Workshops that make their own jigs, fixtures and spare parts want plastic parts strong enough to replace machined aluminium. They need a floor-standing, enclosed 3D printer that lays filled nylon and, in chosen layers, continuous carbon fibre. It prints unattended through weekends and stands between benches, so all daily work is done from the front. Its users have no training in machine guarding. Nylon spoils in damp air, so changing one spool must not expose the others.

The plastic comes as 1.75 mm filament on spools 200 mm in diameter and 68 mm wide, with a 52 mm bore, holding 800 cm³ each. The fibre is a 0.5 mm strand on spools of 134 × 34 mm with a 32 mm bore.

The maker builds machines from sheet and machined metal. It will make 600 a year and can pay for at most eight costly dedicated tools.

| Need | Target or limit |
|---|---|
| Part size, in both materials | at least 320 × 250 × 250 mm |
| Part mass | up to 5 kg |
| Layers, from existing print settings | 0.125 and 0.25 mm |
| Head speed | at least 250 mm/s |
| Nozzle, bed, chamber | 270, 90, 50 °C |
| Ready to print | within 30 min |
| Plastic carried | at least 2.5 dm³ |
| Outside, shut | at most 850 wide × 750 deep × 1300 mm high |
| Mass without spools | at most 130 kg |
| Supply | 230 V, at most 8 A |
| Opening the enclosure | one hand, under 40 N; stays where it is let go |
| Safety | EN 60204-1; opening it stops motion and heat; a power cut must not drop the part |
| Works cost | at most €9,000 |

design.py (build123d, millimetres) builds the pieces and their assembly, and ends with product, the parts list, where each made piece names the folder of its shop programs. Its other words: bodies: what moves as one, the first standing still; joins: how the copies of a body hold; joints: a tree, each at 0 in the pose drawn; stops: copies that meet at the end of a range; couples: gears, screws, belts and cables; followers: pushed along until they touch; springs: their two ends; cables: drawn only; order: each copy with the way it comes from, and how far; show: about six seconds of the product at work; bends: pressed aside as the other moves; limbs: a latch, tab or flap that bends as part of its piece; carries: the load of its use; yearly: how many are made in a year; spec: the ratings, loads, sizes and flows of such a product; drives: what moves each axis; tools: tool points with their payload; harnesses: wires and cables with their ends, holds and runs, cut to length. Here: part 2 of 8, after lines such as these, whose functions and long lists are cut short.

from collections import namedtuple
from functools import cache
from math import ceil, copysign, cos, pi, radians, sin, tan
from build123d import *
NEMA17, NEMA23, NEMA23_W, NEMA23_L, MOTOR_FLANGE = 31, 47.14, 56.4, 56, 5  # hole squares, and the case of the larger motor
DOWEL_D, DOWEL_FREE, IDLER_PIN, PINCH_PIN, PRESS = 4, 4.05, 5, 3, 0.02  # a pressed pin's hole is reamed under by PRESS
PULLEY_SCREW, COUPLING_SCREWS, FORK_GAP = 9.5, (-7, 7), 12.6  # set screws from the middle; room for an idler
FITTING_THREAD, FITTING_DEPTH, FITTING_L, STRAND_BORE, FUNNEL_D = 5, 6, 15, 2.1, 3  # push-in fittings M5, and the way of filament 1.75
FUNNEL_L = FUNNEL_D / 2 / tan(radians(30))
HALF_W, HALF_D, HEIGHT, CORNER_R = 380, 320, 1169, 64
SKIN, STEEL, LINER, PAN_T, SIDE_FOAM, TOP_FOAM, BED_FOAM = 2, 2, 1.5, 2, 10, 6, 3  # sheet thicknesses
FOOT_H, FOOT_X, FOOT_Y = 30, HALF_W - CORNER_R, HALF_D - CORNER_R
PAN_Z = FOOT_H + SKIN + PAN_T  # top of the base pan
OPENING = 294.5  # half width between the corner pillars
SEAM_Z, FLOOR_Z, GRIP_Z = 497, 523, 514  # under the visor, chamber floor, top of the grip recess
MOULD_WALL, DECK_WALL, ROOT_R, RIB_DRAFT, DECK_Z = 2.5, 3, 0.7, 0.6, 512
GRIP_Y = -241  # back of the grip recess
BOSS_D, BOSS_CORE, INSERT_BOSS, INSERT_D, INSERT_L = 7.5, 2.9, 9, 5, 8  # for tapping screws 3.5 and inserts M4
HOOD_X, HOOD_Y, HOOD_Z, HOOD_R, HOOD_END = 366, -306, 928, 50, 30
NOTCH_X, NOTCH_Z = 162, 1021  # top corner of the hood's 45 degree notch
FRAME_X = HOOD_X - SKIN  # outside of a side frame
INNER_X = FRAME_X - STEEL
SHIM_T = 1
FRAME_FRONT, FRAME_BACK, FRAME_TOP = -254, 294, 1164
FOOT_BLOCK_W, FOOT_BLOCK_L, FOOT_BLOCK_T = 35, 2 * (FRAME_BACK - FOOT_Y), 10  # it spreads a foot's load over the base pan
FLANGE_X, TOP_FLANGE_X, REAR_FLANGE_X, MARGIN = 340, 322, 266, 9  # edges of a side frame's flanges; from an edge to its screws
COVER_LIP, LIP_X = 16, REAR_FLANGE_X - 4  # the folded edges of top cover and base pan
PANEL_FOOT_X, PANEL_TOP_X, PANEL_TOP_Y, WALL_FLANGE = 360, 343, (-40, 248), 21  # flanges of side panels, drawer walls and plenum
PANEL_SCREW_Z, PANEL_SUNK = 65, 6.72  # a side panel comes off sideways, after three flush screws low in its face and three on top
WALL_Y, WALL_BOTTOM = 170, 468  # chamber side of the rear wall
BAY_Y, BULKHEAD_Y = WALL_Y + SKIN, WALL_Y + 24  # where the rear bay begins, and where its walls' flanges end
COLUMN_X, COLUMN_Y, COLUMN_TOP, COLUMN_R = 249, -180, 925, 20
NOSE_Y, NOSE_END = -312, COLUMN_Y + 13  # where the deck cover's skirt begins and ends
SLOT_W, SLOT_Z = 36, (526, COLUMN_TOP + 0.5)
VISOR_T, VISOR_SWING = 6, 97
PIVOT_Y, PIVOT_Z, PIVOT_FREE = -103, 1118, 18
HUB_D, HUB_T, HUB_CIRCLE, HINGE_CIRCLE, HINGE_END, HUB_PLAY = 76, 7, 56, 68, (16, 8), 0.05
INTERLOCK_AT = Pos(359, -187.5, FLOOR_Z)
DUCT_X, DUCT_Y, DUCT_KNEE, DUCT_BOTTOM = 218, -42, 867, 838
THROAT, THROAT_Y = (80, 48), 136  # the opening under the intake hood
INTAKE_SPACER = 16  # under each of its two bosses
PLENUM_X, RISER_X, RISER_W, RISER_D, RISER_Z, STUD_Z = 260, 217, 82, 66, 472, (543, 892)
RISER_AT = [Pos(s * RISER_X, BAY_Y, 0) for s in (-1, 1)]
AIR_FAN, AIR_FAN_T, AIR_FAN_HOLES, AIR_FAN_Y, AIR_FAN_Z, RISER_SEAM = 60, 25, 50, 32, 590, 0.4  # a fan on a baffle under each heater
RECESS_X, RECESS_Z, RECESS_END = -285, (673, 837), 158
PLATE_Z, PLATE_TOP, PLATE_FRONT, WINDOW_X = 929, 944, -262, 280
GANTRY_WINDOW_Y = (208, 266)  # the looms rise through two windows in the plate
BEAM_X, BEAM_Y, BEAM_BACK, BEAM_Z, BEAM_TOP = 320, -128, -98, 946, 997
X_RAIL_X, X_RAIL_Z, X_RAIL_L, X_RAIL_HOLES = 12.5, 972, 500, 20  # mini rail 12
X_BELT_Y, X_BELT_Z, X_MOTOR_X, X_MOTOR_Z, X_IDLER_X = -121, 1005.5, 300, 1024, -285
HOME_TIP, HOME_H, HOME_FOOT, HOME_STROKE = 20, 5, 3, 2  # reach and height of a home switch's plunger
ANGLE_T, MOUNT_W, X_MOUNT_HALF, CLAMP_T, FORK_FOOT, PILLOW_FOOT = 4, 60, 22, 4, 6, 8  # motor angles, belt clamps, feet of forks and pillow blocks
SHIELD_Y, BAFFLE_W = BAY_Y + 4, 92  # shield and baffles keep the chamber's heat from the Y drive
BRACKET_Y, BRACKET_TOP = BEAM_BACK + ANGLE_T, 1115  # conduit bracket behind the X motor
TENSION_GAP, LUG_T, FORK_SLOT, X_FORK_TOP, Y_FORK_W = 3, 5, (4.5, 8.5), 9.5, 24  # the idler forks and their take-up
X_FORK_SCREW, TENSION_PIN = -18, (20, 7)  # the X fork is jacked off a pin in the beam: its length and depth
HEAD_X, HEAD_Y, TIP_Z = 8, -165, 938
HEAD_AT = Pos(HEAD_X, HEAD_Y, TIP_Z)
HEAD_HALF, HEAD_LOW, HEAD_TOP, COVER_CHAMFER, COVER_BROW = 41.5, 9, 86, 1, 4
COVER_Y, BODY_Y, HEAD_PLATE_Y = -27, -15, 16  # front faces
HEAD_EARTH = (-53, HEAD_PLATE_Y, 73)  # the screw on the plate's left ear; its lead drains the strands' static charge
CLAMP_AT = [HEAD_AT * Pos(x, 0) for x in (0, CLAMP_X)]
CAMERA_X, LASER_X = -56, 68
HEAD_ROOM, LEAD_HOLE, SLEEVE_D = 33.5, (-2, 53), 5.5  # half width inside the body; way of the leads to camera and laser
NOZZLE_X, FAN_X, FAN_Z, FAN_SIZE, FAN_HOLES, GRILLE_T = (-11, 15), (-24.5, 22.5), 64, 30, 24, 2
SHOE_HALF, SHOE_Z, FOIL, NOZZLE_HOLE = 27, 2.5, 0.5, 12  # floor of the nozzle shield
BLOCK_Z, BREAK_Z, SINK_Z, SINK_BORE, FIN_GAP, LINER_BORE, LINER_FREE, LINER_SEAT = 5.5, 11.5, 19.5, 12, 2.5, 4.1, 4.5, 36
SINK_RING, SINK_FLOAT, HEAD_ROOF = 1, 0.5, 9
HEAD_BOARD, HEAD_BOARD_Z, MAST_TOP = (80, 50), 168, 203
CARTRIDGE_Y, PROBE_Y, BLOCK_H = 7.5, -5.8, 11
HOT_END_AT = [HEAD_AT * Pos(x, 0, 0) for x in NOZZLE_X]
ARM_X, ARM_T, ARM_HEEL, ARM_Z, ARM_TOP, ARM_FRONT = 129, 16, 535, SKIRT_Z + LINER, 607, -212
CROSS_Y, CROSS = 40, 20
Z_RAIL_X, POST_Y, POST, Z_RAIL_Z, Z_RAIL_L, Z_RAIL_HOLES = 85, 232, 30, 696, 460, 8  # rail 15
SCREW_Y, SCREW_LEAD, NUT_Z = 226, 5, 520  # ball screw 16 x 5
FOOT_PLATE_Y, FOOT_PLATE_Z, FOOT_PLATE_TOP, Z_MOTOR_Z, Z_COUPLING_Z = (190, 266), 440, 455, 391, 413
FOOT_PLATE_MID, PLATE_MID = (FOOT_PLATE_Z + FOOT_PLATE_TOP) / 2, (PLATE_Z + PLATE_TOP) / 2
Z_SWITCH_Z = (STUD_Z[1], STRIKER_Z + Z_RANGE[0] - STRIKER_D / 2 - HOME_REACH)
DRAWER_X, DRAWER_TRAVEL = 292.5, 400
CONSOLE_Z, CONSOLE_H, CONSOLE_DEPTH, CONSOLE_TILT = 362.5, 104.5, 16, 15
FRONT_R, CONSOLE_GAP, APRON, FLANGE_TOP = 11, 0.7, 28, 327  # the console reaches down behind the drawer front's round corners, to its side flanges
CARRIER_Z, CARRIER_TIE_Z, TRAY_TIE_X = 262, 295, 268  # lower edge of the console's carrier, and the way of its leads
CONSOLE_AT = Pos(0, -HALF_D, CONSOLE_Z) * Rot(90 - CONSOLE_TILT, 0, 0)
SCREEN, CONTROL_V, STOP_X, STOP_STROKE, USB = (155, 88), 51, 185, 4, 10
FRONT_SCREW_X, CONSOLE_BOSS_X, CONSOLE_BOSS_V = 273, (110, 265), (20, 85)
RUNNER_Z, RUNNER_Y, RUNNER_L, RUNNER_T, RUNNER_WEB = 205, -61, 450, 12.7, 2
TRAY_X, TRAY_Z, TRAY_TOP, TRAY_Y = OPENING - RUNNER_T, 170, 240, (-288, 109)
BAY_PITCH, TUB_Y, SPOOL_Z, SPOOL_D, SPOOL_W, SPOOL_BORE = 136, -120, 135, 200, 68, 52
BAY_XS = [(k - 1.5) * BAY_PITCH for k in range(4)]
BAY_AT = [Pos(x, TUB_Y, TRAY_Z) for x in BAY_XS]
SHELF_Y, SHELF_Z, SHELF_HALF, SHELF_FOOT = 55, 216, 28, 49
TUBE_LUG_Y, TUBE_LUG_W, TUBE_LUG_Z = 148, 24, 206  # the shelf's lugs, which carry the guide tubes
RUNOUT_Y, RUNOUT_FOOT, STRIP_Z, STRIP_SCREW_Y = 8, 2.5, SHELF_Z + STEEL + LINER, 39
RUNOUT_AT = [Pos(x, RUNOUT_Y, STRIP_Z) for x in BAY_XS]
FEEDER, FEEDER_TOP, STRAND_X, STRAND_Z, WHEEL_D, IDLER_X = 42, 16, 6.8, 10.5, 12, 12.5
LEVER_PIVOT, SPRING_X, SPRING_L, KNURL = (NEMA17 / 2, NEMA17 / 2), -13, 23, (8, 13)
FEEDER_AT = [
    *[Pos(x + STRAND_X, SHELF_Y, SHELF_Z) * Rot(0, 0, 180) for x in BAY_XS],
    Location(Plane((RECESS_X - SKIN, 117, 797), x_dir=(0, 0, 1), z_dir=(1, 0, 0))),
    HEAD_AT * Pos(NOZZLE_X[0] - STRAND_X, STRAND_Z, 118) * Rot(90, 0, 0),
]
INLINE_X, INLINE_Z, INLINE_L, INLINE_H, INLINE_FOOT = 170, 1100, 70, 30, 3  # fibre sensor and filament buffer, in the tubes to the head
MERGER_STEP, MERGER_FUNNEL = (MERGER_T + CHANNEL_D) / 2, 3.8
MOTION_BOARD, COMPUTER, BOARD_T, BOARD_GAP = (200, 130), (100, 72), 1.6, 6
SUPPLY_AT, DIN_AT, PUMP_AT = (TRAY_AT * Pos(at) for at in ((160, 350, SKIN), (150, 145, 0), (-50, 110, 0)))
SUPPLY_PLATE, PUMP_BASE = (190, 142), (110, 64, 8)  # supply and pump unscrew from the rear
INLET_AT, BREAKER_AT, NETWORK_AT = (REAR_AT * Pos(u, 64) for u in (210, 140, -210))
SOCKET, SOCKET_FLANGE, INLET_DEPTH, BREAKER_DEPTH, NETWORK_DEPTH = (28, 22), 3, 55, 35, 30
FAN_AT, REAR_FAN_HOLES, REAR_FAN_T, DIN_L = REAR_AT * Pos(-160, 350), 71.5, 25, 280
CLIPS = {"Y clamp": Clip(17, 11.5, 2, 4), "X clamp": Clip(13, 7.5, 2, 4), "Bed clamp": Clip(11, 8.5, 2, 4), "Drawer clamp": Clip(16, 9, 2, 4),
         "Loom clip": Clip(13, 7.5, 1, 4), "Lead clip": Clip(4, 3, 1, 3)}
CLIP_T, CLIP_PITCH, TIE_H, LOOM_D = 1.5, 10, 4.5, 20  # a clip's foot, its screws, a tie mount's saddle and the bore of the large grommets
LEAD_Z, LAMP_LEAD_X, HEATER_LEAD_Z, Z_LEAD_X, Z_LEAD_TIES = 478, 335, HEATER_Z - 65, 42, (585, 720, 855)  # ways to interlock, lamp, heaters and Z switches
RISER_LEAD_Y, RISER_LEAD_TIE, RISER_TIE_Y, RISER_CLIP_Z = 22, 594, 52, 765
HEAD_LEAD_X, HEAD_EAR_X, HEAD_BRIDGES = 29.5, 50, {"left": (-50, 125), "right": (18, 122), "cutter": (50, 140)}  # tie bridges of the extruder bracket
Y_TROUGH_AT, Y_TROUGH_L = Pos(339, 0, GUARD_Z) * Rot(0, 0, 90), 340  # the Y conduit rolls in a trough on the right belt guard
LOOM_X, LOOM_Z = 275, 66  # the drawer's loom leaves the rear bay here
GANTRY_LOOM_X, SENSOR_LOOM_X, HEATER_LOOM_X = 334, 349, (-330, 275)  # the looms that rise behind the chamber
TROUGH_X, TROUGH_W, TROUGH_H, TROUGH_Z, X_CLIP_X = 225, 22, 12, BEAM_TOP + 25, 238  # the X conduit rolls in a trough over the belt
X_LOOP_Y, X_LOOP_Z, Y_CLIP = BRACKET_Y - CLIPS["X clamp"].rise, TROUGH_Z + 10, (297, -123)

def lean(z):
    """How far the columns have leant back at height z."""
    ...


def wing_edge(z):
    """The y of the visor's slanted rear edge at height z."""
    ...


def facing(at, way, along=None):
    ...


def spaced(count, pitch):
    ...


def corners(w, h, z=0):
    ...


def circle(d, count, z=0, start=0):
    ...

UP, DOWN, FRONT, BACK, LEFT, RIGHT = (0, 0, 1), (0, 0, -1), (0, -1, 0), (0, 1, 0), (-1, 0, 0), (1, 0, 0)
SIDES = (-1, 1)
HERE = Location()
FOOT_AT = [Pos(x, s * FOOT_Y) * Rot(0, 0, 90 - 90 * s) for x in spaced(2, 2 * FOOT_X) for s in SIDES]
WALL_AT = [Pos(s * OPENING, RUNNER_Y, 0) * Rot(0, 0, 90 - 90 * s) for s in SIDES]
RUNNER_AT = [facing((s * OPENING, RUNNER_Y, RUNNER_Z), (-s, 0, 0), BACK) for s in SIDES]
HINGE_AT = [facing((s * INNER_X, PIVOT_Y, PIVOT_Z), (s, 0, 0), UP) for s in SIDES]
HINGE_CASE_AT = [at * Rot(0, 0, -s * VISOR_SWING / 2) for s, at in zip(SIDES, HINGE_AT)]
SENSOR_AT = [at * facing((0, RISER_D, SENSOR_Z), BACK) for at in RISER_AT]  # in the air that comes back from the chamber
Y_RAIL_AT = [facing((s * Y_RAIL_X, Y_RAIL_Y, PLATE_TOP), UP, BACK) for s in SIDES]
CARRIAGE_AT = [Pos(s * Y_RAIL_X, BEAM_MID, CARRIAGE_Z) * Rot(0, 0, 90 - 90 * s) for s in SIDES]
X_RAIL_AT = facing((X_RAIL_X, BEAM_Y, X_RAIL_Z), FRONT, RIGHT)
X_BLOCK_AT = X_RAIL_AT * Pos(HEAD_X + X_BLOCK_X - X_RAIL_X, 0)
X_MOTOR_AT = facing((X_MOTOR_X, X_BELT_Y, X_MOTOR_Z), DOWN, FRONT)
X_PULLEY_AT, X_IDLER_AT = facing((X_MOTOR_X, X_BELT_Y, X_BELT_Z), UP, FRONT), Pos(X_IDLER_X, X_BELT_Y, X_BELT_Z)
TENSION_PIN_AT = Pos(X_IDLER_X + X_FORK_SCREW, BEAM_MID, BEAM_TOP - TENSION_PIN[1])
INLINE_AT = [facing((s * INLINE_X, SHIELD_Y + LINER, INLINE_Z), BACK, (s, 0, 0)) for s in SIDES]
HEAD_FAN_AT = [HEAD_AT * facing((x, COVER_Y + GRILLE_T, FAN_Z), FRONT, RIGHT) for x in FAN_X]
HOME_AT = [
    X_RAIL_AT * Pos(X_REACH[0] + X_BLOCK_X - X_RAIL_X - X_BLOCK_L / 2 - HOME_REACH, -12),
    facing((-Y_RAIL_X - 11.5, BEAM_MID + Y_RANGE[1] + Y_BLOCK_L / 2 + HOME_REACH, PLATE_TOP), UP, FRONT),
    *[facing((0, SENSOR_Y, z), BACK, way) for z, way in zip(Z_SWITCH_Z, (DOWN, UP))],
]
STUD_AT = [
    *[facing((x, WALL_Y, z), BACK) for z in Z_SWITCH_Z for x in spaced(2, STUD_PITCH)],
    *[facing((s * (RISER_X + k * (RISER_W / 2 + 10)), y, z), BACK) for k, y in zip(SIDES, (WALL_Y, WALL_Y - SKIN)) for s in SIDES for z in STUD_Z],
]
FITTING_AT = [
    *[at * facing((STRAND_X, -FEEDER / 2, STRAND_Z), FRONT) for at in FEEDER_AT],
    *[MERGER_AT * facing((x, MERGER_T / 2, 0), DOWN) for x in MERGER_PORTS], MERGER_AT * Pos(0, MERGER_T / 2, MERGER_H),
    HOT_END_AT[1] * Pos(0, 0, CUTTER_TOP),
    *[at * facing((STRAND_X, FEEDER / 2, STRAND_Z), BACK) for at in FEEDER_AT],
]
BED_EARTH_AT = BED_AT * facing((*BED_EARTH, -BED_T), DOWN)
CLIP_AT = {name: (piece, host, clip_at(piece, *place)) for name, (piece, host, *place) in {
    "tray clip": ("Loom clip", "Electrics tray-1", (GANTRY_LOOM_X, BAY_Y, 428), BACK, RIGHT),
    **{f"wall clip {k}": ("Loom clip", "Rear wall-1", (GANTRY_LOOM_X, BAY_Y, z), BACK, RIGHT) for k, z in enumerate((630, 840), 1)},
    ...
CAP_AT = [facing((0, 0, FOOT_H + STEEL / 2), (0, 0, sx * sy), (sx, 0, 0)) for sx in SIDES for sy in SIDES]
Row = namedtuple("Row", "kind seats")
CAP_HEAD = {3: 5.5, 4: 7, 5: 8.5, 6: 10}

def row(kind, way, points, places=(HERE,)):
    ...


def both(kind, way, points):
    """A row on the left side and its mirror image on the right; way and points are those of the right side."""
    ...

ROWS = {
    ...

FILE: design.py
    "trough": row("Button screw M3x35", UP, [(x, X_LOOP_Y, TROUGH_Z + LINER) for x in spaced(3, TROUGH_X - 15)]),
    "y trough": row("Button screw M3x6", UP, [(x, 0, LINER) for x in spaced(2, Y_TROUGH_L - 16)], [Y_TROUGH_AT]),
    "inline": row("Button screw M3x8", UP, [(0, y, INLINE_FOOT) for y in spaced(2, 36)], INLINE_AT),
    "beam": row("Cap screw M5x16", UP, [(x, 0, 17) for x in (-11, 7)], CARRIAGE_AT),
    "x rail": row("Cap screw M3x8", UP, [(x, 0, 3.5) for x in spaced(X_RAIL_HOLES, 25)], [X_RAIL_AT]),
    "x mount": row("Cap screw M4x12", BACK, [(X_MOTOR_X + x, BRACKET_Y + STEEL, BEAM_TOP - 13) for x in (-15, 3)]),
    "x motor": row("Cap screw M3x8", UP, corners(NEMA17, NEMA17, ANGLE_T), [X_MOTOR_AT]),
    "x pulley": row("Set screw M4x5", RIGHT, [(7, 0, PULLEY_SCREW)], [X_PULLEY_AT]),
    "x fork": row("Cap screw M4x25", UP, [(X_FORK_SCREW, y, X_FORK_TOP) for y in (0, 16)], [X_IDLER_AT]),
    "x tension": row("Set screw M3x8", LEFT, [(-DOWEL_D / 2 - 8, 0, TENSION_PIN[0] - 3)], [TENSION_PIN_AT]),  # a key reaches it over the belt guard
    "home": row("Cap screw M3x8", UP, [(x, 0, HOME_FOOT) for x in spaced(2, 8)], HOME_AT),
    # Head
    "x block": row("Cap screw M3x8", UP, corners(20, 20, 17.8), [X_BLOCK_AT]),
    "head earth": row("Button screw M3x6", FRONT, [HEAD_EARTH], [HEAD_AT]),
    "x clamp": row("Cap screw M3x20", FRONT, [(x, HEAD_PLATE_Y + 5, 77) for x in spaced(2, 14)], CLAMP_AT),
    "head body": row("Cap screw M3x35", FRONT, [(x, BODY_Y + 3.5, z) for x in spaced(2, HEAD_HALF + HEAD_ROOM) for z in (34, 66)], [HEAD_AT]),
    "nozzle shield": row("Button screw M3x6", DOWN, [(x, 0, HEAD_LOW - FOIL) for x in spaced(2, HEAD_HALF + HEAD_ROOM)], [HEAD_AT]),
    "head cover": row("Cap screw M3x8", FRONT, [(-5, BODY_Y - 3, z) for z in (27, 59)], [HEAD_AT]),
    "head fan": row("Button screw M3x16", UP, corners(FAN_HOLES, FAN_HOLES, GRILLE_T), HEAD_FAN_AT),
    # A key reaches these from the sides of the shut head
    "heat sink": Row("Set screw M4x5", [at * facing((s * (SINK_BORE / 2 + 5), 0, HEAD_TOP - HEAD_ROOF / 2), (s, 0, 0)) for s, at in zip(SIDES, HOT_END_AT)]),
    "cartridge": row("Set screw M3x3", BACK, [(0, CARTRIDGE_Y + 6, BLOCK_Z + BLOCK_H / 2)], HOT_END_AT),
    "probe": row("Set screw M3x3", UP, [(-6, PROBE_Y, BLOCK_Z + BLOCK_H / 2 + 4.5)], HOT_END_AT),
    "camera": row("Cap screw M3x20", LEFT, [(CAMERA_X + 1, y, 20) for y in (-9, 3)], [HEAD_AT]),
    "laser": row("Cap screw M3x30", RIGHT, [(LASER_X - 2, y, 27) for y in (-10, 8)], [HEAD_AT]),
    "extruder bracket": row("Cap screw M3x8", UP, [(x, HEAD_PLATE_Y + 4, HEAD_TOP + STEEL) for x in (16, 27)], [HEAD_AT]),
    "cutter": row("Cap screw M3x16", UP, [(x, -9.5, HEAD_TOP + 11) for x in (10.5, 21)], [HEAD_AT]),
    # Feeders and drawer
    "feeder": row("Cap screw M3x20", UP, [(x, -NEMA17 / 2, FEEDER_TOP) for x in spaced(2, NEMA17)], FEEDER_AT),
    "lever": row("Cap screw M3x20", UP, [(*LEVER_PIVOT, FEEDER_TOP)], FEEDER_AT),
    "drive wheel": row("Set screw M3x3", RIGHT, [(5, 0, 18.5)], FEEDER_AT),
    "runner": row("Button screw M4x6", UP, [(x, 0, RUNNER_WEB) for x in spaced(3, 140)], RUNNER_AT),
    "tray": row("Button screw M4x6", DOWN, [(x, 0, RUNNER_T - RUNNER_WEB) for x in (-205, -20, 160)], RUNNER_AT),
    "drawer front": both("Button screw M4x8", BACK, [(FRONT_SCREW_X, TRAY_Y[0] + LINER, z) for z in (186, 228)]),
    "carrier": both("Button screw M4x8", BACK, [(FRONT_SCREW_X, TRAY_Y[0] + STEEL, z) for z in (CARRIER_Z + 10, FLANGE_TOP - 12)]),
    **{name: row(kind, DOWN, [(s * x, v, -CONSOLE_DEPTH - grip) for s in SIDES for v in CONSOLE_BOSS_V], [CONSOLE_AT])
       for name, kind, x, grip in zip(("console", "cheek"), ("Button screw M4x8", "Button screw M4x10"), CONSOLE_BOSS_X, (STEEL, STEEL + LINER))},
    "shelf": row("Button screw M3x6", UP, [(x, SHELF_Y + y, TRAY_Z + STEEL) for x in spaced(3, BAY_PITCH) for y in spaced(2, 2 * (SHELF_FOOT - 8))]),
    "sensor strip": row("Button screw M3x6", UP, [(x, STRIP_SCREW_Y, STRIP_Z) for x in spaced(3, BAY_PITCH)]),
    "run-out": row("Button screw M3x6", UP, [(x, 0, RUNOUT_FOOT) for x in spaced(2, 22)], RUNOUT_AT),
    "bay": row("Button screw M3x8", UP, corners(48, 50, MOULD_WALL + LINER), BAY_AT),
}


def behind(name, grip, seats=slice(None)):
    """Where a row's screws come out behind the sheets that they pass."""
    return [seat * facing((0, 0, -grip), DOWN) for seat in ROWS[name].seats[seats]]


def inside_flanges(name, t):
    """Where the screws through both side frames come out of a cross panel."""
    return behind(name, STEEL + t, slice(3)) + behind(name, STEEL + SHIM_T + t, slice(3, 6))


def inside_frames(*names):
    """Where the screws that hold the skin come through each side frame."""
    return {frame: [at for name in names for at in behind(name, SKIN + STEEL) if s * at.position.X > 0] for s, frame in zip(SIDES, SIDE_FRAMES)}


def moved(places, x=0, y=0, z=0):
    return [at * Pos(x, y, z) for at in places]


FIBRE_PASS = FITTING_AT[4].position
BUSH_AT = ROWS["visor"].seats + ROWS["tongue"].seats
SHIM_AT = [facing(at.position, LEFT, way) for name, way in (("electrics tray", BACK), ("rear wall", BACK), ("deck", DOWN)) for at in behind(name, STEEL, slice(3, 6))]
SIDE_FRAMES, SIDE_PANELS = ([f"Side {piece} {side}-1" for side in ("left", "right")] for piece in ("frame", "panel"))
HINGE_STUDS = {frame: [at * facing(p, DOWN) for p in circle(HINGE_CIRCLE, 4, STEEL, 45)] for frame, at in zip(SIDE_FRAMES, HINGE_CASE_AT)}
# Earth studs, one for each ring terminal: the copy, the place with +x the way of the wire, and the sheet's thickness
EARTHS = {name: (host, facing(*place), t) for name, (host, t, *place) in {
    "inlet stud": ("Base pan-1", PAN_T, (-240, 205, PAN_Z), UP, FRONT), "pan stud": ("Base pan-1", PAN_T, (-270, 225, PAN_Z), UP, FRONT),
    "pan right stud": ("Base pan-1", PAN_T, (325, 195, PAN_Z), UP, BACK), "tray stud": ("Electrics tray-1", SKIN, (-310, BAY_Y, 130), BACK, DOWN),
    "drawer feed stud": ("Electrics tray-1", SKIN, (305, BAY_Y, 150), BACK, UP), "head feed stud": ("Electrics tray-1", SKIN, (295, BAY_Y, 368), BACK, RIGHT),
    "wall stud": ("Rear wall-1", SKIN, (-330, BAY_Y, 560), BACK, DOWN), "drawer stud": ("Drawer tray-1", LINER, (253, 20, TRAY_Z), UP, BACK),
    "rear panel stud": ("Rear panel-1", SKIN, (-245, FRAME_BACK, 250), FRONT, DOWN), "rear strap stud": (SIDE_FRAMES[0], STEEL, (-INNER_X, 250, 250), RIGHT, DOWN),
    "top cover stud": ("Top cover-1", SKIN, (200, 260, FRAME_TOP), DOWN, LEFT), "top strap stud": (SIDE_FRAMES[1], STEEL, (282, FRAME_BACK - STEEL, 1085), FRONT, LEFT),
    "mast stud": ("Extruder bracket-1", STEEL, (HEAD_X, HEAD_Y + 32, TIP_Z + MAST_TOP - STEEL), DOWN, RIGHT),
    "ear stud": ("Extruder bracket-1", STEEL, (HEAD_X - HEAD_EAR_X, HEAD_Y + STRAND_Z - STEEL, TIP_Z + 146), FRONT, DOWN),
    **{name: stud for k, (s, frame, side) in enumerate(zip(SIDES, SIDE_FRAMES, SIDE_PANELS), 1) for name, *stud in (
        (f"frame stud {k}", frame, STEEL, (s * INNER_X, 225, 125), (-s, 0, 0), DOWN),
        (f"side strap stud {k}", frame, STEEL, (s * 315, FRAME_BACK - STEEL, 1110), FRONT, DOWN),
        (f"side panel stud {k}", side, SKIN, (s * (FRAME_X + 6), 205, FRAME_TOP), DOWN, BACK))},
}.items()}

# Tie mounts: the copy, the place with +x along the bundle, and the bundle's diameter
TIES = {name: (host, facing(*place), d) for name, (host, d, *place) in {
    **{name: ("Electrics tray-1", d, (x, BAY_Y, z), BACK, along) for name, d, x, z, along in (
        ("mains tie", 6, -185, 70, RIGHT), ("supply tie", 7, -300, 300, UP), *[(f"hose tie {k}", 4, x, 205, RIGHT) for k, x in enumerate((85, 200, 315), 1)],
        ("heater tie 1", 9, HEATER_LOOM_X[0], 320, UP), ("heater tie 2", 6, HEATER_LOOM_X[1], 320, UP), ("fibre tie 1", 5, -SENSOR_LOOM_X, 320, UP),
        ("sensor tie 1", 6, 315, 345, RIGHT), ("sensor tie 2", 6, SENSOR_LOOM_X, 405, UP), ("z tie 1", 3, Z_LEAD_X, 425, UP))},
    **{name: ("Rear wall-1", d, (x, BAY_Y, z), BACK, along) for name, d, x, z, along in (
        ("wall tie 1", 9, HEATER_LOOM_X[0], 485, UP), ("wall tie 2", 6, HEATER_LOOM_X[1] + 12, 485, UP),
        *[(f"fibre tie {k}", 5, -SENSOR_LOOM_X, z, UP) for k, z in enumerate((520, 670, 820), 2)],
        ("sensor tie 3", 6, SENSOR_LOOM_X, 530, UP), ("sensor tie 4", 6, SENSOR_LOOM_X, 665, UP), ("sensor tie 5", 4, SENSOR_LOOM_X, 865, UP),
        *[(f"z tie {k}", 3, Z_LEAD_X, z, UP) for k, z in enumerate((490, *Z_LEAD_TIES), 2)])},
    "sensor tie 6": ("Gantry plate-1", 4, (266, GANTRY_WINDOW_Y[0], PLATE_MID), BACK, UP),
    **{name: ("Gantry shield-1", d, (x, SHIELD_Y + LINER, z), BACK, along) for name, d, x, z, along in (
        ("sensor tie 7", 4, 266, 1020, UP), *[(f"shield tie {k}", 3, x, 1050, RIGHT) for k, x in enumerate((200, 30, -140), 1)],
        ("shield tie 4", 2, -290, 1000, UP), ("lamp tie 1", 3, 290, 1130, UP))},
    "gantry tie": ("Gantry plate-1", 12, (272, GANTRY_WINDOW_Y[1], PLATE_MID), FRONT, UP),
    **{f"y motor tie {k}": ("Gantry plate-1", 5, (x, 276, PLATE_TOP), UP, RIGHT) for k, x in enumerate((165, 20), 1)},
    **{f"lamp tie {k}": (SIDE_FRAMES[1], 3, (LAMP_LEAD_X, y, FRAME_TOP - STEEL), DOWN, BACK) for k, y in enumerate((150, 35, -60, -215), 2)},
    "hood tie": ("Hood-1", 3, (262, HOOD_Y + SKIN, 1120), BACK, UP),
    "x home tie 5": ("X beam-1", 2, (8 - WINDOW_X, BEAM_BACK, 980), BACK, UP),
    **{f"x home tie {k}": ("Conduit trough-1", 2, (x, X_LOOP_Y, TROUGH_Z), DOWN, RIGHT) for k, x in enumerate(spaced(4, -120), 1)},
    "vacuum tie 1": (SIDE_FRAMES[1], 6, (INNER_X, 232, 316), LEFT, UP),
    **{name: ("Z foot plate-1", *tie) for name, *tie in (
        ("vacuum tie 2", 6, (300, SCREW_Y + 13, FOOT_PLATE_MID), FRONT, UP), ("chamber tie", 3, (100, 230, FOOT_PLATE_Z), DOWN, BACK),
        *[(f"z motor tie {k}", 4, (x, 205, FOOT_PLATE_Z), DOWN, RIGHT) for k, x in enumerate((140, 70), 1)], ("rear fan tie", 2, (180, 255, FOOT_PLATE_Z), DOWN, RIGHT),
        *[(f"foot tie {k}", 3, (x, FOOT_PLATE_Y[1], FOOT_PLATE_MID), BACK, RIGHT) for k, x in enumerate((0, -145, 145))])},
    "panel tie": ("Rear panel-1", 2, (232, FRAME_BACK, 380), FRONT, RIGHT),
    **{f"{name} {k}": (f"Riser-{k}", d, (s * (RISER_X + out * RISER_W / 2), BAY_Y + y, z), (s * out, 0, 0), UP) for k, s in enumerate(SIDES, 1) for name, d, out, y, z in (
        ("riser heater tie", 6, 1, RISER_LEAD_Y, RISER_LEAD_TIE), ("riser low tie", 6, 1, RISER_TIE_Y, RISER_LEAD_TIE),
        ("riser middle tie", 6, 1, RISER_TIE_Y, 680), ("riser high tie", 6, 1, 35, RISER_CLIP_Z),
        ("fan feed tie", 2, -1, RISER_LEAD_Y, 506), ("fan lead tie", 2, -1, RISER_LEAD_Y, RISER_LEAD_TIE))},
    **{f"bed tie {k}": ("Cross bar-1", d, (s * 80, CROSS_Y + CROSS / 2, ARM_TOP - CROSS / 2), BACK, RIGHT) for k, s, d in zip((1, 2), SIDES, (5, 3))},
    **{f"interlock tie {k}": ("Drawer wall-2", 3.5, (OPENING + STEEL, y, z), RIGHT, along)
       for k, (y, z, along) in enumerate(((140, 395, UP), *[(y, LEAD_Z, BACK) for y in (70, -30, -130)]), 1)},
    "loom tie": ("Drawer wall-2", 16, (OPENING, 40, 57), LEFT, BACK),
    **{f"tray tie {k}": ("Drawer tray-1", 8, (TRAY_TIE_X, y, TRAY_Z), UP, BACK) for k, y in enumerate((0, -115, -230), 1)},
    "run-out tie": ("Drawer tray-1", 3, (TRAY_X - LINER, 45, 214), LEFT, BACK),
    **{f"carrier tie {k}": ("Console carrier-1", d, (x, TRAY_Y[0] + STEEL, CARRIER_TIE_Z), BACK, RIGHT)
       for k, (d, x) in enumerate(zip((8, 8, 8, 3.5, 3.5), range(225, -140, -90)), 1)},
    **{f"shelf tie {k}": ("Feeder shelf-1", 3 + k, (x + 32, SHELF_Y + SHELF_HALF + STEEL, 204), BACK, RIGHT) for k, x in enumerate(BAY_XS, 1)},
    **{f"tube tie {k}": ("Feeder shelf-1", d, (x, TUBE_LUG_Y, TUBE_LUG_Z), FRONT, RIGHT) for k, (d, x) in enumerate(zip((4, 8, 8.6), spaced(3, BAY_PITCH)), 1)},
    **{f"strip tie {k}": ("Sensor strip-1", 3, (x, RUNOUT_Y + 8, STRIP_Z), UP, RIGHT) for k, x in enumerate(spaced(3, BAY_PITCH), 1)},
}.items()}


def by_host(pairs):
    """Places, gathered under the copies that carry them."""
    hosts = {}
    for host, at in pairs:
        hosts.setdefault(host, []).append(at)
    return hosts


def on_studs(z):
    return [(host, at * Pos(0, 0, z)) for host, at, _ in EARTHS.values()]


def clip_nuts(host, t):
    return [at for name, (_, owner, _) in CLIP_AT.items() if owner == host for at in behind(name, CLIP_T + t)]


SMALL = {
    "Frame nut": {
        "Base pan-1": behind("frame foot", STEEL + PAN_T) + behind("drawer wall foot", STEEL + PAN_T), "Deck plate-1": inside_flanges("deck", STEEL),
        "Drawer wall-1": behind("drawer wall top", 2 * STEEL, slice(2)), "Drawer wall-2": behind("drawer wall top", 2 * STEEL, slice(2, 4))},
    "Clinch nut": {
        **inside_frames("hood", "side panel top", "top cover", "rear panel"),
        "Deck plate-1": behind("plenum", LINER + STEEL), "Drawer tray-1": behind("tray", RUNNER_WEB + LINER) + clip_nuts("Drawer tray-1", LINER),
        "Drawer wall-1": behind("runner", RUNNER_WEB + STEEL, slice(3)),
        "Drawer wall-2": behind("runner", RUNNER_WEB + STEEL, slice(3, 6)) + behind("loom trough", LINER + STEEL),
        "Loom trough-1": clip_nuts("Loom trough-1", LINER),
        "Conduit bracket-1": clip_nuts("Conduit bracket-1", STEEL), "Extruder bracket-1": clip_nuts("Extruder bracket-1", STEEL),
        "Drawer front-1": behind("drawer front", LINER + SKIN) + behind("carrier", STEEL + SKIN),
        **{f"Riser-{k}": [at * facing((0, 0, -LINER), DOWN), *clip_nuts(f"Riser-{k}", LINER)] for k, at in enumerate(SENSOR_AT, 1)},
        **{bracket: clip_nuts(bracket, STEEL) for bracket in ("Bed loom bracket-1", "Bed loom bracket-2")},
        "Rear wall-1": inside_flanges("rear wall", SKIN) + clip_nuts("Rear wall-1", SKIN),
        "Electrics tray-1": inside_flanges("electrics tray", SKIN) + behind("din rail", 1 + SKIN) + clip_nuts("Electrics tray-1", SKIN)
        + behind("supply plate", 2 * SKIN) + behind("pump", PUMP_BASE[2] + SKIN),
        "Belt guard left-1": behind("belt guard", STEEL + LINER, slice(3)),
        "Belt guard right-1": behind("belt guard", STEEL + LINER, slice(3, 6)) + clip_nuts("Belt guard right-1", LINER)},
    "Small clinch nut": {
        "Base pan-1": behind("inlet", SOCKET_FLANGE + PAN_T), "Rear wall-1": behind("merger", STEEL + MERGER_STEP + SKIN), "Air duct left-1": behind("wiper", 2 * LINER),
        "Wiper bracket-1": behind("fin", LINER), "Belt guard right-1": behind("y trough", 2 * LINER), "Gantry shield-1": behind("inline", INLINE_FOOT + LINER),
        **{f"Fan baffle-{k + 1}": behind("fan baffle", 2 * LINER, four) + behind("air fan", AIR_FAN_T + LINER, four) for k, four in enumerate((slice(4), slice(4, 8)))},
        "Feeder shelf-1": behind("sensor strip", LINER + STEEL), "Sensor strip-1": behind("run-out", RUNOUT_FOOT + LINER),
        "Drawer tray-1": behind("shelf", STEEL + LINER) + behind("bay", MOULD_WALL + 2 * LINER)},
    "Column nut": inside_frames("column"),
    "Plain nut": {"Interlock magnet-1": behind("tongue", VISOR_T + STEEL), "Rear fan-1": behind("rear fan", SKIN + REAR_FAN_T)},
    "Insert": {"Console-1": moved(ROWS["console"].seats, z=-STEEL) + moved(ROWS["cheek"].seats, z=-STEEL - LINER),
               "Intake hood-1": moved(ROWS["intake"].seats, z=-DECK_WALL - INTAKE_SPACER)},
    "Screen pad": {"Console carrier-1": [CONSOLE_AT * Pos(0, CONTROL_V) * Pos(at) for at in corners(130, 64, -CONSOLE_DEPTH)]},  # they take a push on the screen
    "Floor seal": {"Drawer tray-1": moved(ROWS["bay"].seats, z=-MOULD_WALL - LINER)},  # each plugs a screw's hole in a bay's floor
    "Hinge stud": HINGE_STUDS,
    "Panel standoff": {frame: moved(ROWS["side panel foot"].seats[3 * k:3 * k + 3], z=INNER_X - HALF_W) for k, frame in enumerate(SIDE_FRAMES)},
    "Standoff": {host: moved([seat for name in names for seat in ROWS[name].seats], z=-BOARD_T - BOARD_GAP - STEEL)
                 for host, *names in (("Electrics tray-1", "motion board", "computer"), ("Extruder bracket-1", "head board"))},
    "Hinge nut": {host: moved(studs, z=STEEL + 4) for host, studs in HINGE_STUDS.items()},
    "Earth stud": by_host((host, at * Pos(0, 0, -t)) for host, at, t in EARTHS.values()),
    "Earth washer": {**by_host(on_studs(0)), "Bed plate-1": [BED_EARTH_AT],
                     **{f"Riser-{k + 1}": moved(ROWS["chamber heater"].seats[2 * k:2 * k + 2], z=-0.5) for k in range(2)}},  # they bond a riser to its earthed heater
    "Earth nut": by_host(on_studs(0.5)),
    "Dowel": {
        **{f"Z post-{k + 1}": [facing((s * Z_RAIL_X, POST_Y + 8, FOOT_PLATE_TOP + 7), DOWN), facing((s * Z_RAIL_X, POST_Y + 8, PLATE_Z - 7), UP)]
           for k, s in enumerate(SIDES)},
        "Gantry plate-1": [Y_RAIL_AT[1] * Pos(x, 9.5, -9) for x in spaced(2, 320)]},  # the right Y rail is the master, and is pushed against these
    "Grommet": {
        "Fibre bay-1": [facing((FIBRE_PASS.X, RECESS_END, FIBRE_PASS.Z), FRONT)], "Electrics tray-1": [facing((300, BAY_Y, 300), BACK)],
        "Rear wall-1": [facing((FIBRE_PASS.X, BAY_Y, FIBRE_PASS.Z), BACK)]},
    "Riser grommet": {f"Riser-{k}": [at * facing((s * RISER_W / 2, RISER_LEAD_Y, HEATER_LEAD_Z), (s, 0, 0)) for s in SIDES] for k, at in enumerate(RISER_AT, 1)},
    "Loom grommet": {
        "Electrics tray-1": [facing((LOOM_X, BAY_Y, LOOM_Z), BACK)], "Rear wall-1": [facing((-302, BAY_Y, 880), BACK)],
        "Console carrier-1": [CONSOLE_AT * facing((u, CONTROL_V, -CONSOLE_DEPTH - STEEL), DOWN) for u in (0, -STOP_X)],
        "Gantry shield-1": [facing((0, SHIELD_Y, 1135), FRONT)]},
    **{piece: by_host((host, at) for kind, host, at in CLIP_AT.values() if kind == piece) for piece in CLIPS},
    "Tie mount": by_host((host, at) for host, at, _ in TIES.values()),
}
PITCH = {3: 0.5, 4: 0.7, 5: 0.8, 6: 1, 10: 1.5}
CLEARANCE = {3: 3.4, 3.5: 3.9, 4: 4.5, 5: 5.5, 6: 6.6, 10: 11}
CLINCH_HOLE = {"Frame nut": 6.4, "Clinch nut": 5.4, "Small clinch nut": 4.2}
SMALL_HOLE = {**CLINCH_HOLE, "Hinge stud": 5, "Standoff": 4.2, "Panel standoff": 4.2, "Earth stud": 4, "Grommet": 8, "Riser grommet": 10, "Loom grommet": 25}
STANDARD = {"Cap": "ISO4762", "Button": "ISO7380", "Countersunk": "ISO10642", "Set": "ISO4026", "Tapping": "TAPPING"}

# ======== Features
CUT, KEEP = Mode.SUBTRACT, Mode.INTERSECT
LAP = 10  # a flange is drawn so far into the face that it is folded from
ACROSS = {"x": (Plane.YZ, RIGHT), "y": (Plane.XZ, BACK), "z": (Plane.XY, UP)}


def outline(points):
    """A sketch through points (u, v), or (u, v, r) for a rounded corner."""
    spots = [Vector(p[0], p[1]) for p in points]
    runs = []
    for k, (p, spot) in enumerate(zip(points, spots)):
        if len(p) == 2:
            runs.append([spot])
            continue
        a, b = (spots[k - 1] - spot).normalized(), (spots[(k + 1) % len(spots)] - spot).normalized()
        half = radians(a.get_angle(b)) / 2
        runs.append([spot + a * (p[2] / tan(half)), spot + (a + b).normalized() * (p[2] / sin(half) - p[2]), spot + b * (p[2] / tan(half))])
    edges = []
    for run, after in zip(runs, runs[1:] + runs[:1]):
        if len(run) == 3:
            edges.append(Edge.make_three_point_arc(*run))
        if (after[0] - run[-1]).length > 1e-6:
            edges.append(Edge.make_line(run[-1], after[0]))
    return Face(Wire(edges))


def mirrored(points):
    """The points of a right half, followed by those of the left."""
    return [*points, *[(-p[0], *p[1:]) for p in reversed(points)]]


def window(u0, u1, v0, v1, r=0):
    return outline([(u, v, r) if r else (u, v) for u, v in ((u0, v0), (u1, v0), (u1, v1), (u0, v1))])


def panel(w, h, r=0, at=(0, 0)):
    return window(at[0] - w / 2, at[0] + w / 2, at[1] - h / 2, at[1] + h / 2, r)


def disc(d, at=(0, 0)):
    return Face(Wire.make_circle(d / 2, Plane((at[0], at[1], 0))))


def hexagon(flats):
    return outline([p[:2] for p in circle(flats / cos(pi / 6), 6)])


def folded(path, t):
    """The section of a bent sheet. The path follows the face that is outside in the first bend; inside radii are t, or a point's third number."""
    spots = [Vector(p[0], p[1]) for p in path]
    ways = [(b - a).normalized() for a, b in zip(spots, spots[1:])]
    hand = 1 if ways[0].cross(ways[1]).Z > 0 else -1
    near, far = [], []
    for p, spot, a, b in zip(path, spots, ways[:1] + ways, ways + ways[-1:]):
        back = spot + Vector(-a.Y - b.Y, a.X + b.X) * (hand * t / (1 + a.dot(b)))
        r, turn = p[2] if len(p) > 2 else t, a.cross(b).Z * hand
        radii = [(), ()] if abs(turn) < 1e-9 else [(r + t,), (r,)] if turn > 0 else [(r,), (r + t,)]
        near.append((spot.X, spot.Y, *radii[0]))
        far.append((back.X, back.Y, *radii[1]))
    return outline(near + far[::-1])


def pad(axis, start, end, sketch, mode=Mode.ADD, at=HERE):
    """Extrudes one sketch or a list of them along an axis. Sketches lie in (y, z), (x, z) or (x, y)."""
    plane, way = ACROSS[axis]
    faces = [Pos(Vector(way) * start) * (plane * face) for face in (sketch if isinstance(sketch, list) else [sketch])]
    add([at * Solid.extrude(face, Vector(way) * (end - start)) for face in faces], mode=mode)


def drafted(z0, z1, sketch, angle, mode=Mode.ADD):
    """Extrudes a sketch from z0 to z1, narrowing by the draft angle."""
    face = Pos(0, 0, z0) * sketch
    face = face if face.normal_at().Z * (z1 - z0) > 0 else -face
    extrude(face, amount=abs(z1 - z0), taper=angle, mode=mode)


def turned(profile, mode=Mode.ADD):
    """Revolves a half section of (diameter, z) points about z."""
    revolve(Plane.XZ * outline([(p[0] / 2, *p[1:]) for p in profile]), Axis.Z, mode=mode)


def size_of(kind):
    return [float(n) for n in kind.split()[-1].lstrip("M").split("x")]


def drill(seats, d, top, bottom, own=HERE):
    """Holes along each seat's z; own is where the piece stands in the machine."""
    add([own.inverse() * seat * Pos(0, 0, bottom) * Solid.make_cylinder(d / 2, top - bottom) for seat in seats], mode=CUT)


def funnel(seat, d=FUNNEL_D):
    """A lead-in of 60 degrees for a strand, under the seat."""
    add(seat * Rot(180, 0, 0) * Solid.make_cone(d / 2, 0, FUNNEL_L * d / FUNNEL_D), mode=CUT)


def countersink(seats, d):
    add([seat * Rot(180, 0, 0) * Solid.make_cone(d / 2, 1, d / 2 - 1) for seat in seats], mode=CUT)


def clear(*names, own=HERE):
    """Clearance holes for rows of screws."""
    for name in names:
        d, length = size_of(ROWS[name].kind)
        drill(ROWS[name].seats, CLEARANCE[d], 0, -length, own)


def counterbore(*names, own=HERE, depth=25):
    for name in names:
        drill(ROWS[name].seats, CAP_HEAD[size_of(ROWS[name].kind)[0]] + 0.5, depth, 0, own)
    clear(*names, own=own)


def tap(*names, own=HERE, lead=0, past=3):
    """Tapped holes that end past the screws' tips by so many pitches, or pilot holes for tapping screws."""
    for name in names:
        d, length = size_of(ROWS[name].kind)
        drill(ROWS[name].seats, d if d in PITCH else round(0.8 * d, 1), lead, -length - past * PITCH.get(d, 0.3), own)


def pierce(host, own=HERE):
    """The holes for the nuts, studs and grommets that a sheet carries."""
    for piece, d in SMALL_HOLE.items():
        if host in SMALL[piece]:
            drill(SMALL[piece][host], d, STEEL, -STEEL, own)


def tie_bridge(u, v):
    """Two slots for a cable tie, on either side of an upright bundle."""
    return [panel(2.5, 6, 1.25, (u + x, v)) for x in spaced(2, 7)]


def grooves(width, depth, lines, way):
    """Grooves with round ends along lines on a face; way leads into it."""
    for a, b in [map(Vector, line) for line in lines]:
        pad("z", 0, depth, panel((b - a).length + width, width, width / 2), CUT, facing((a + b) / 2, way, b - a))


def rib(axis, start, end, at, root, tip, t=1.5):
    """A moulded rib along x or y, t thick at height root and drafted toward height tip."""
    thin = t / 2 - abs(tip - root) * tan(radians(RIB_DRAFT))
    pad(axis, start, end, Pos(at, 0) * outline(mirrored([(t / 2, root), (thin, tip)])))


def round_roots(z, way=-1):
    """Rounds the roots of the walls, ribs and bosses that hang from the face at height z, or with way 1 stand on it."""
    base = [face for face in faces().filter_by(Plane.XY) if abs(face.center().Z - z) < 0.01]
    flanks = {edge for face in faces() if (face.center().Z - z) * way > 0.01 for edge in face.edges()}
    fillet([edge for face in base for edge in face.edges() if edge in flanks], ROOT_R)


def boss(root, tip, at, d=BOSS_D, core=BOSS_CORE):
    """A moulded boss, cored for a tapping screw or an insert."""
    drafted(root, tip, disc(d, tuple(at)), RIB_DRAFT)
    drafted(tip, root, disc(core, tuple(at)), RIB_DRAFT, CUT)


def lug(x, t, parting, profile):
    """A moulded plate across x, t thick at the parting and drafted both ways."""
    thin = t / 2 - 60 * tan(radians(RIB_DRAFT))
    section = Plane.XZ * Pos(x, parting) * outline(mirrored([(thin, -60), (t / 2, 0), (thin, 60)]))
    add(Solid.extrude(section, Vector(BACK) * HALF_D) & Solid.extrude(Pos(x - t, 0) * (Plane.YZ * profile), Vector(RIGHT) * 2 * t))


# ======== Frame
def make_base_pan():
    half, corner, relief, front_lip, rear_lip = 375, 42, 8, 24, 78
    edge, low, notch = FRAME_BACK, PAN_Z - PAN_T, LIP_X + 3
    with BuildPart() as p:
        pad("z", low, PAN_Z, outline(mirrored([
            (notch, relief - edge), (notch, -edge), (half, -edge, corner), (half, edge, corner), (notch, edge), (notch, edge - relief)])))
        pad("x", -LIP_X, LIP_X, folded([(-edge, low + front_lip), (-edge, low), (edge, low), (edge, low + rear_lip)], PAN_T))
        drill(FOOT_AT, CLEARANCE[10], PAN_Z, low)
        for at in (INLET_AT, BREAKER_AT, NETWORK_AT):
            pad("z", -PAN_T, 0, panel(*(size + 0.4 for size in SOCKET), 2), CUT, at)
        pierce("Base pan-1")
        clear("pillar cap")
    return p.part


def make_foot_block():
    with BuildPart() as p:
        pad("z", 0, FOOT_BLOCK_T, panel(FOOT_BLOCK_W, FOOT_BLOCK_L))
        pad("z", 0, FOOT_BLOCK_T, disc(10), CUT)  # M10
        tap("pillar cap", own=FOOT_AT[3] * Pos(0, 0, PAN_Z), past=6)
    return p.part


def make_pillar_cap():
    gap = SKIN + 0.5
    with BuildPart() as p:
        pad("z", -STEEL / 2, STEEL / 2, panel(2 * (HALF_W - gap), 2 * (HALF_D - gap), CORNER_R - gap))
        pad("z", -STEEL / 2, STEEL / 2, window(OPENING + 2 * SKIN, HALF_W, FOOT_Y + 12, HALF_D, 2), KEEP)
        clear("pillar cap", own=CAP_AT[3])
    return p.part


def side_frame():
    shoulder, ledge_end, relief = 490, -115, 8
    drawer_windows, drive_window, column_window = [(-225, -50), (-10, 150)], (185, 270, 1035, 1135), [(-95, 550), (150, 550), (150, 895), (-35, 895)]
    bend, ledge, merger_window = 2 * STEEL, PLATE_Z - STEEL, (202, 277, 665, 845)  # a hand reaches the merging block through it
    neck = [(COLUMN_Y + 20 + lean(z), z) for z in (shoulder, ledge + bend + 2)]
    with BuildPart() as p:
        pad("x", INNER_X, FRAME_X, outline([
            (FRAME_FRONT, PAN_Z + bend), (FRAME_FRONT, shoulder, 5), (*neck[0], 3), (*neck[1], 3), (FRAME_FRONT, neck[1][1]),
            (FRAME_FRONT, FRAME_TOP - bend), (FRAME_BACK - bend, FRAME_TOP - bend), (FRAME_BACK - bend, PAN_Z + bend)]))
        # Flanges for base pan, top cover, gantry plate and rear panel; the last stands on the foot block
        pad("y", FRAME_FRONT, FRAME_BACK - relief, folded([(FLANGE_X, PAN_Z), (FRAME_X, PAN_Z), (FRAME_X, PAN_Z + LAP)], STEEL))
        pad("y", FRAME_FRONT, FRAME_BACK - relief, folded([(TOP_FLANGE_X, FRAME_TOP), (FRAME_X, FRAME_TOP), (FRAME_X, FRAME_TOP - LAP)], STEEL))
        pad("y", FRAME_FRONT, ledge_end, folded([(FLANGE_X, ledge), (FRAME_X, ledge), (FRAME_X, ledge + LAP)], STEEL))
        pad("z", PAN_Z + FOOT_BLOCK_T, FRAME_TOP - relief, folded([(REAR_FLANGE_X, FRAME_BACK), (FRAME_X, FRAME_BACK), (FRAME_X, FRAME_BACK - LAP)], STEEL))
        # Service windows
        pad("x", INNER_X, FRAME_X, [
            *[window(*ys, 85, FOOT_PLATE_Z, 25) for ys in drawer_windows], window(*drive_window, 25), window(*merger_window, 25),
            outline([(*at, 20) for at in column_window])], CUT)
        drill(HINGE_AT, PIVOT_FREE, STEEL, 0)
        clear("frame foot", "deck", "rear wall", "electrics tray", "foot plate", "gantry side", "gantry ledge", "belt guard", "column")
    return p.part


def other_hand(part):
    with BuildPart() as p:
        add(part)
        mirror(about=Plane.YZ, mode=Mode.REPLACE)
    return p.part


def make_side_frame_right():
    with BuildPart() as p:
        add(side_frame())
        pierce("Side frame right-1")
    return p.part


def make_side_frame_left():
    with BuildPart() as p:
        add(other_hand(side_frame()))
        pierce("Side frame left-1")
    return p.part


def make_drawer_wall():
    top, half, top_half, window_y, windows_z = DECK_Z - STEEL, 228, 150, (15, 170), ((70, 165), (245, 465))
    with BuildPart() as p:
        pad("y", -half, half, folded([(-WALL_FLANGE, PAN_Z), (STEEL, PAN_Z), (STEEL, top - 3 * STEEL)], STEEL))
        pad("y", -top_half, top_half, folded([(-WALL_FLANGE, top), (STEEL, top), (STEEL, top - LAP)], STEEL))
        pad("x", 0, STEEL, [window(*(s * y for y in window_y), *zs, 20) for s in SIDES for zs in windows_z], CUT)
        clear("drawer wall foot", own=WALL_AT[1])
        pierce("Drawer wall-2", WALL_AT[1])
    return p.part


def cross_section(face, edge, t):
    """A panel with a flange for each side frame."""
    return folded([(INNER_X - SHIM_T, edge), (INNER_X - SHIM_T, face), (-INNER_X, face), (-INNER_X, edge)], t)


def make_deck_plate():
    front, corner, flange, flange_y, slant, drop = -294, 36, 25, -150, 42, 60
    slots, slot_w, slot_pitch, window_x, windows_y = 8, 8, 10.2, (20, 250), ((-207, -100), (-60, 55))
    low, back, nose, half = DECK_Z - STEEL, WALL_Y - 0.5, NOSE_Y - 1, INNER_X - 3 * STEEL - SHIM_T
    with BuildPart() as p:
        pad("z", low, DECK_Z, outline(mirrored([(half, front, corner), (half, back)])))
        pad("y", flange_y, back, cross_section(DECK_Z, DECK_Z - flange, STEEL))
        # The apron is the roof of the grip recess; with the drawer shut, it leaves over 25 round the console's top edge for fingers
        pad("x", -DRAWER_X, DRAWER_X, folded([(front + LAP, DECK_Z), (nose, DECK_Z), (GRIP_Y, DECK_Z - slant), (GRIP_Y, DECK_Z - drop)], STEEL))
        pad("z", low, DECK_Z, [panel(slot_w, THROAT[1], slot_w / 2, (x, THROAT_Y)) for x in spaced(slots, slot_pitch)], CUT)
        pad("z", low, DECK_Z, disc(28, tuple(INTERLOCK_AT.position)), CUT)  # a key reaches the interlock's screws
        pad("z", low, DECK_Z, [window(*(s * x for x in window_x), *ys, 20) for s in SIDES for ys in windows_y], CUT)
        clear("drawer wall top", "deck cover")
        pierce("Deck plate-1")
    return p.part


def bulkhead(z0, z1):
    pad("z", z0, z1, cross_section(WALL_Y, BULKHEAD_Y, SKIN))


def make_rear_wall():
    with BuildPart() as p:
        bulkhead(WALL_BOTTOM, PLATE_Z - 3)
        pad("y", WALL_Y, BAY_Y, window(1 - WINDOW_X, WINDOW_X - 1, PLATE_Z - 3, PLATE_TOP))
        for s in SIDES:
            pad("y", WALL_Y, BAY_Y, [
                window(s * ARM_X - SLOT_W / 2, s * ARM_X + SLOT_W / 2, *SLOT_Z, 2),
                panel(76, 32, 4, (s * RISER_X, RISER_Z + 19)),  # from the plenum
                outline([(s * x, z, 3) for x, z in (  # to the air duct
                    (DUCT_X + 3, DUCT_KNEE + 2), (COLUMN_X - 2, DUCT_BOTTOM + 6), (COLUMN_X - 2, COLUMN_TOP - 3), (DUCT_X + 3, COLUMN_TOP - 3))]),
            ], CUT)
        pierce("Rear wall-1")
        drill(STUD_AT[:8], 4, SKIN, 0)
        drill(STUD_AT[8:], CLEARANCE[4], 10, 0)
        clear("wall strip")
    return p.part


def make_electrics_tray():
    with BuildPart() as p:
        bulkhead(PAN_Z + 8, FOOT_PLATE_Z - 4)
        pad("y", WALL_Y, BAY_Y, window(6 - INNER_X, INNER_X - 6, FOOT_PLATE_Z - 4, WALL_BOTTOM - 1))
        pierce("Electrics tray-1")
        drill(ROWS["supply"].seats, 9, SKIN, 0)  # room for the heads behind the supply's plate
    return p.part


def make_supply_plate():
    with BuildPart() as p:
        pad("z", -SKIN, 0, panel(*SUPPLY_PLATE, 4))
        clear("supply", "supply plate", own=SUPPLY_AT)
    return p.part


# ======== Skin
def make_side_panel_right():
    pillar, foot_half, visor_gap, relief = HALF_D - 23, 180, 2, 3 * SKIN
    top, low_top, roll = FRAME_TOP + SKIN, SEAM_Z - MOULD_WALL, CORNER_R - SKIN
    with BuildPart() as p:
        pad("z", FOOT_H, top, folded([
            (OPENING, -pillar), (OPENING, -HALF_D), (HALF_W, -HALF_D, roll), (HALF_W, HALF_D, roll), (OPENING, HALF_D), (OPENING, pillar)], SKIN))
        pad("x", OPENING, HALF_W, outline([(-HALF_D, low_top), *[(wing_edge(z) + visor_gap, z) for z in (low_top, top)], (-HALF_D, top)]), CUT)
        # Flanges under the base pan and on the side frame
        pad("x", HALF_W - SKIN, HALF_W, [
            window(-foot_half - SKIN, foot_half + SKIN, FOOT_H, FOOT_H + relief), window(-HALF_D, PANEL_TOP_Y[1] + SKIN, top - relief, top)], CUT)
        pad("y", -foot_half, foot_half, folded([(PANEL_FOOT_X, FOOT_H), (HALF_W, FOOT_H), (HALF_W, FOOT_H + LAP)], SKIN))
        pad("y", *PANEL_TOP_Y, folded([(PANEL_TOP_X, top), (HALF_W, top), (HALF_W, top - LAP)], SKIN))
        pierce("Side panel right-1")
        # The returns pass over the pillar caps
        pad("y", -HALF_D, HALF_D, window(OPENING, OPENING + 2 * SKIN, FOOT_H, FOOT_H + STEEL + 1), CUT)
        countersink(ROWS["side panel foot"].seats, PANEL_SUNK)
        clear("side panel foot", "side panel top")
    return p.part


def make_side_panel_left():
    return other_hand(make_side_panel_right())


def make_side_insulation():
    low, high = FLOOR_Z, COLUMN_TOP
    with BuildPart() as p:
        pad("x", -SIDE_FOAM / 2, SIDE_FOAM / 2, outline([(wing_edge(low) + 40, low, 10), (WALL_Y, low, 10), (WALL_Y, high, 10), (wing_edge(high) + 40, high, 10)]))
    return p.part


def make_hood():
    foot, foot_r, top_r, slot = NOTCH_X + NOTCH_Z - HOOD_Z, 25, 12, PIVOT_FREE / 2
    with BuildPart() as p:
        pad("z", HOOD_Z, HEIGHT, folded(mirrored([(HOOD_X, HOOD_END), (HOOD_X, HOOD_Y, HOOD_R - SKIN)]), SKIN))
        pad("y", HOOD_Y, HOOD_Y + SKIN, outline(mirrored([(foot + foot_r, 0), (foot + foot_r, HOOD_Z), (foot, HOOD_Z, foot_r), (NOTCH_X, NOTCH_Z, top_r)])), CUT)
        # It slides on under the side panels' flanges and over the hinge shafts
        pad("x", -HOOD_X, HOOD_X, [
            window(PANEL_TOP_Y[0] - 3, HOOD_END, FRAME_TOP - 2 * SKIN, HEIGHT), window(PIVOT_Y - slot, HALF_D, PIVOT_Z - slot, PIVOT_Z + slot, slot)], CUT)
        clear("hood")
    return p.part

def make_top_cover():
    gap, top, lip = SKIN + 0.5, FRAME_TOP + SKIN, FRAME_TOP - COVER_LIP
    front, ears = HOOD_Y + gap, (PANEL_TOP_Y[0] - 1, PANEL_TOP_Y[1] + 3)
    with BuildPart() as p:
        pad("z", FRAME_TOP, top, outline(mirrored([
            (HOOD_X - gap, front, HOOD_R - gap), (HOOD_X - gap, ears[0]), *[(PANEL_TOP_X - 1, y) for y in ears], (HALF_W - gap, ears[1]),
            (HALF_W - gap, HALF_D - gap, CORNER_R - gap), (OPENING + gap, HALF_D - gap, 3), (OPENING + gap, FRAME_BACK)])))
        # Two lips carry it from side frame to side frame
        pad("z", FRAME_TOP, top, [panel(2 * (LIP_X + SKIN), 6 * SKIN, at=(0, y)) for y in (front, FRAME_BACK)], CUT)
        pad("x", -LIP_X, LIP_X, folded([(front, lip), (front, top), (FRAME_BACK, top), (FRAME_BACK, lip)], SKIN))
        pierce("Top cover-1")
        clear("top cover")
    return p.part


def make_top_insulation():
    half = TOP_FLANGE_X - 7
    with BuildPart() as p:
        pad("z", FRAME_TOP - TOP_FOAM, FRAME_TOP, window(-half, half, HOOD_Y + 11, WALL_Y, 10))
    return p.part


def make_wall_insulation():
    half = ARM_X - SLOT_W / 2 - 10
    with BuildPart() as p:
        pad("y", BAY_Y, BAY_Y + TOP_FOAM, window(-half, half, Z_SWITCH_Z[1] + 14, Z_SWITCH_Z[0] - 14, 10))
        pad("y", BAY_Y, BAY_Y + TOP_FOAM, [panel(24, 18, 3, (Z_LEAD_X, z)) for z in Z_LEAD_TIES], CUT)  # tie mounts stick to the wall here
    return p.part
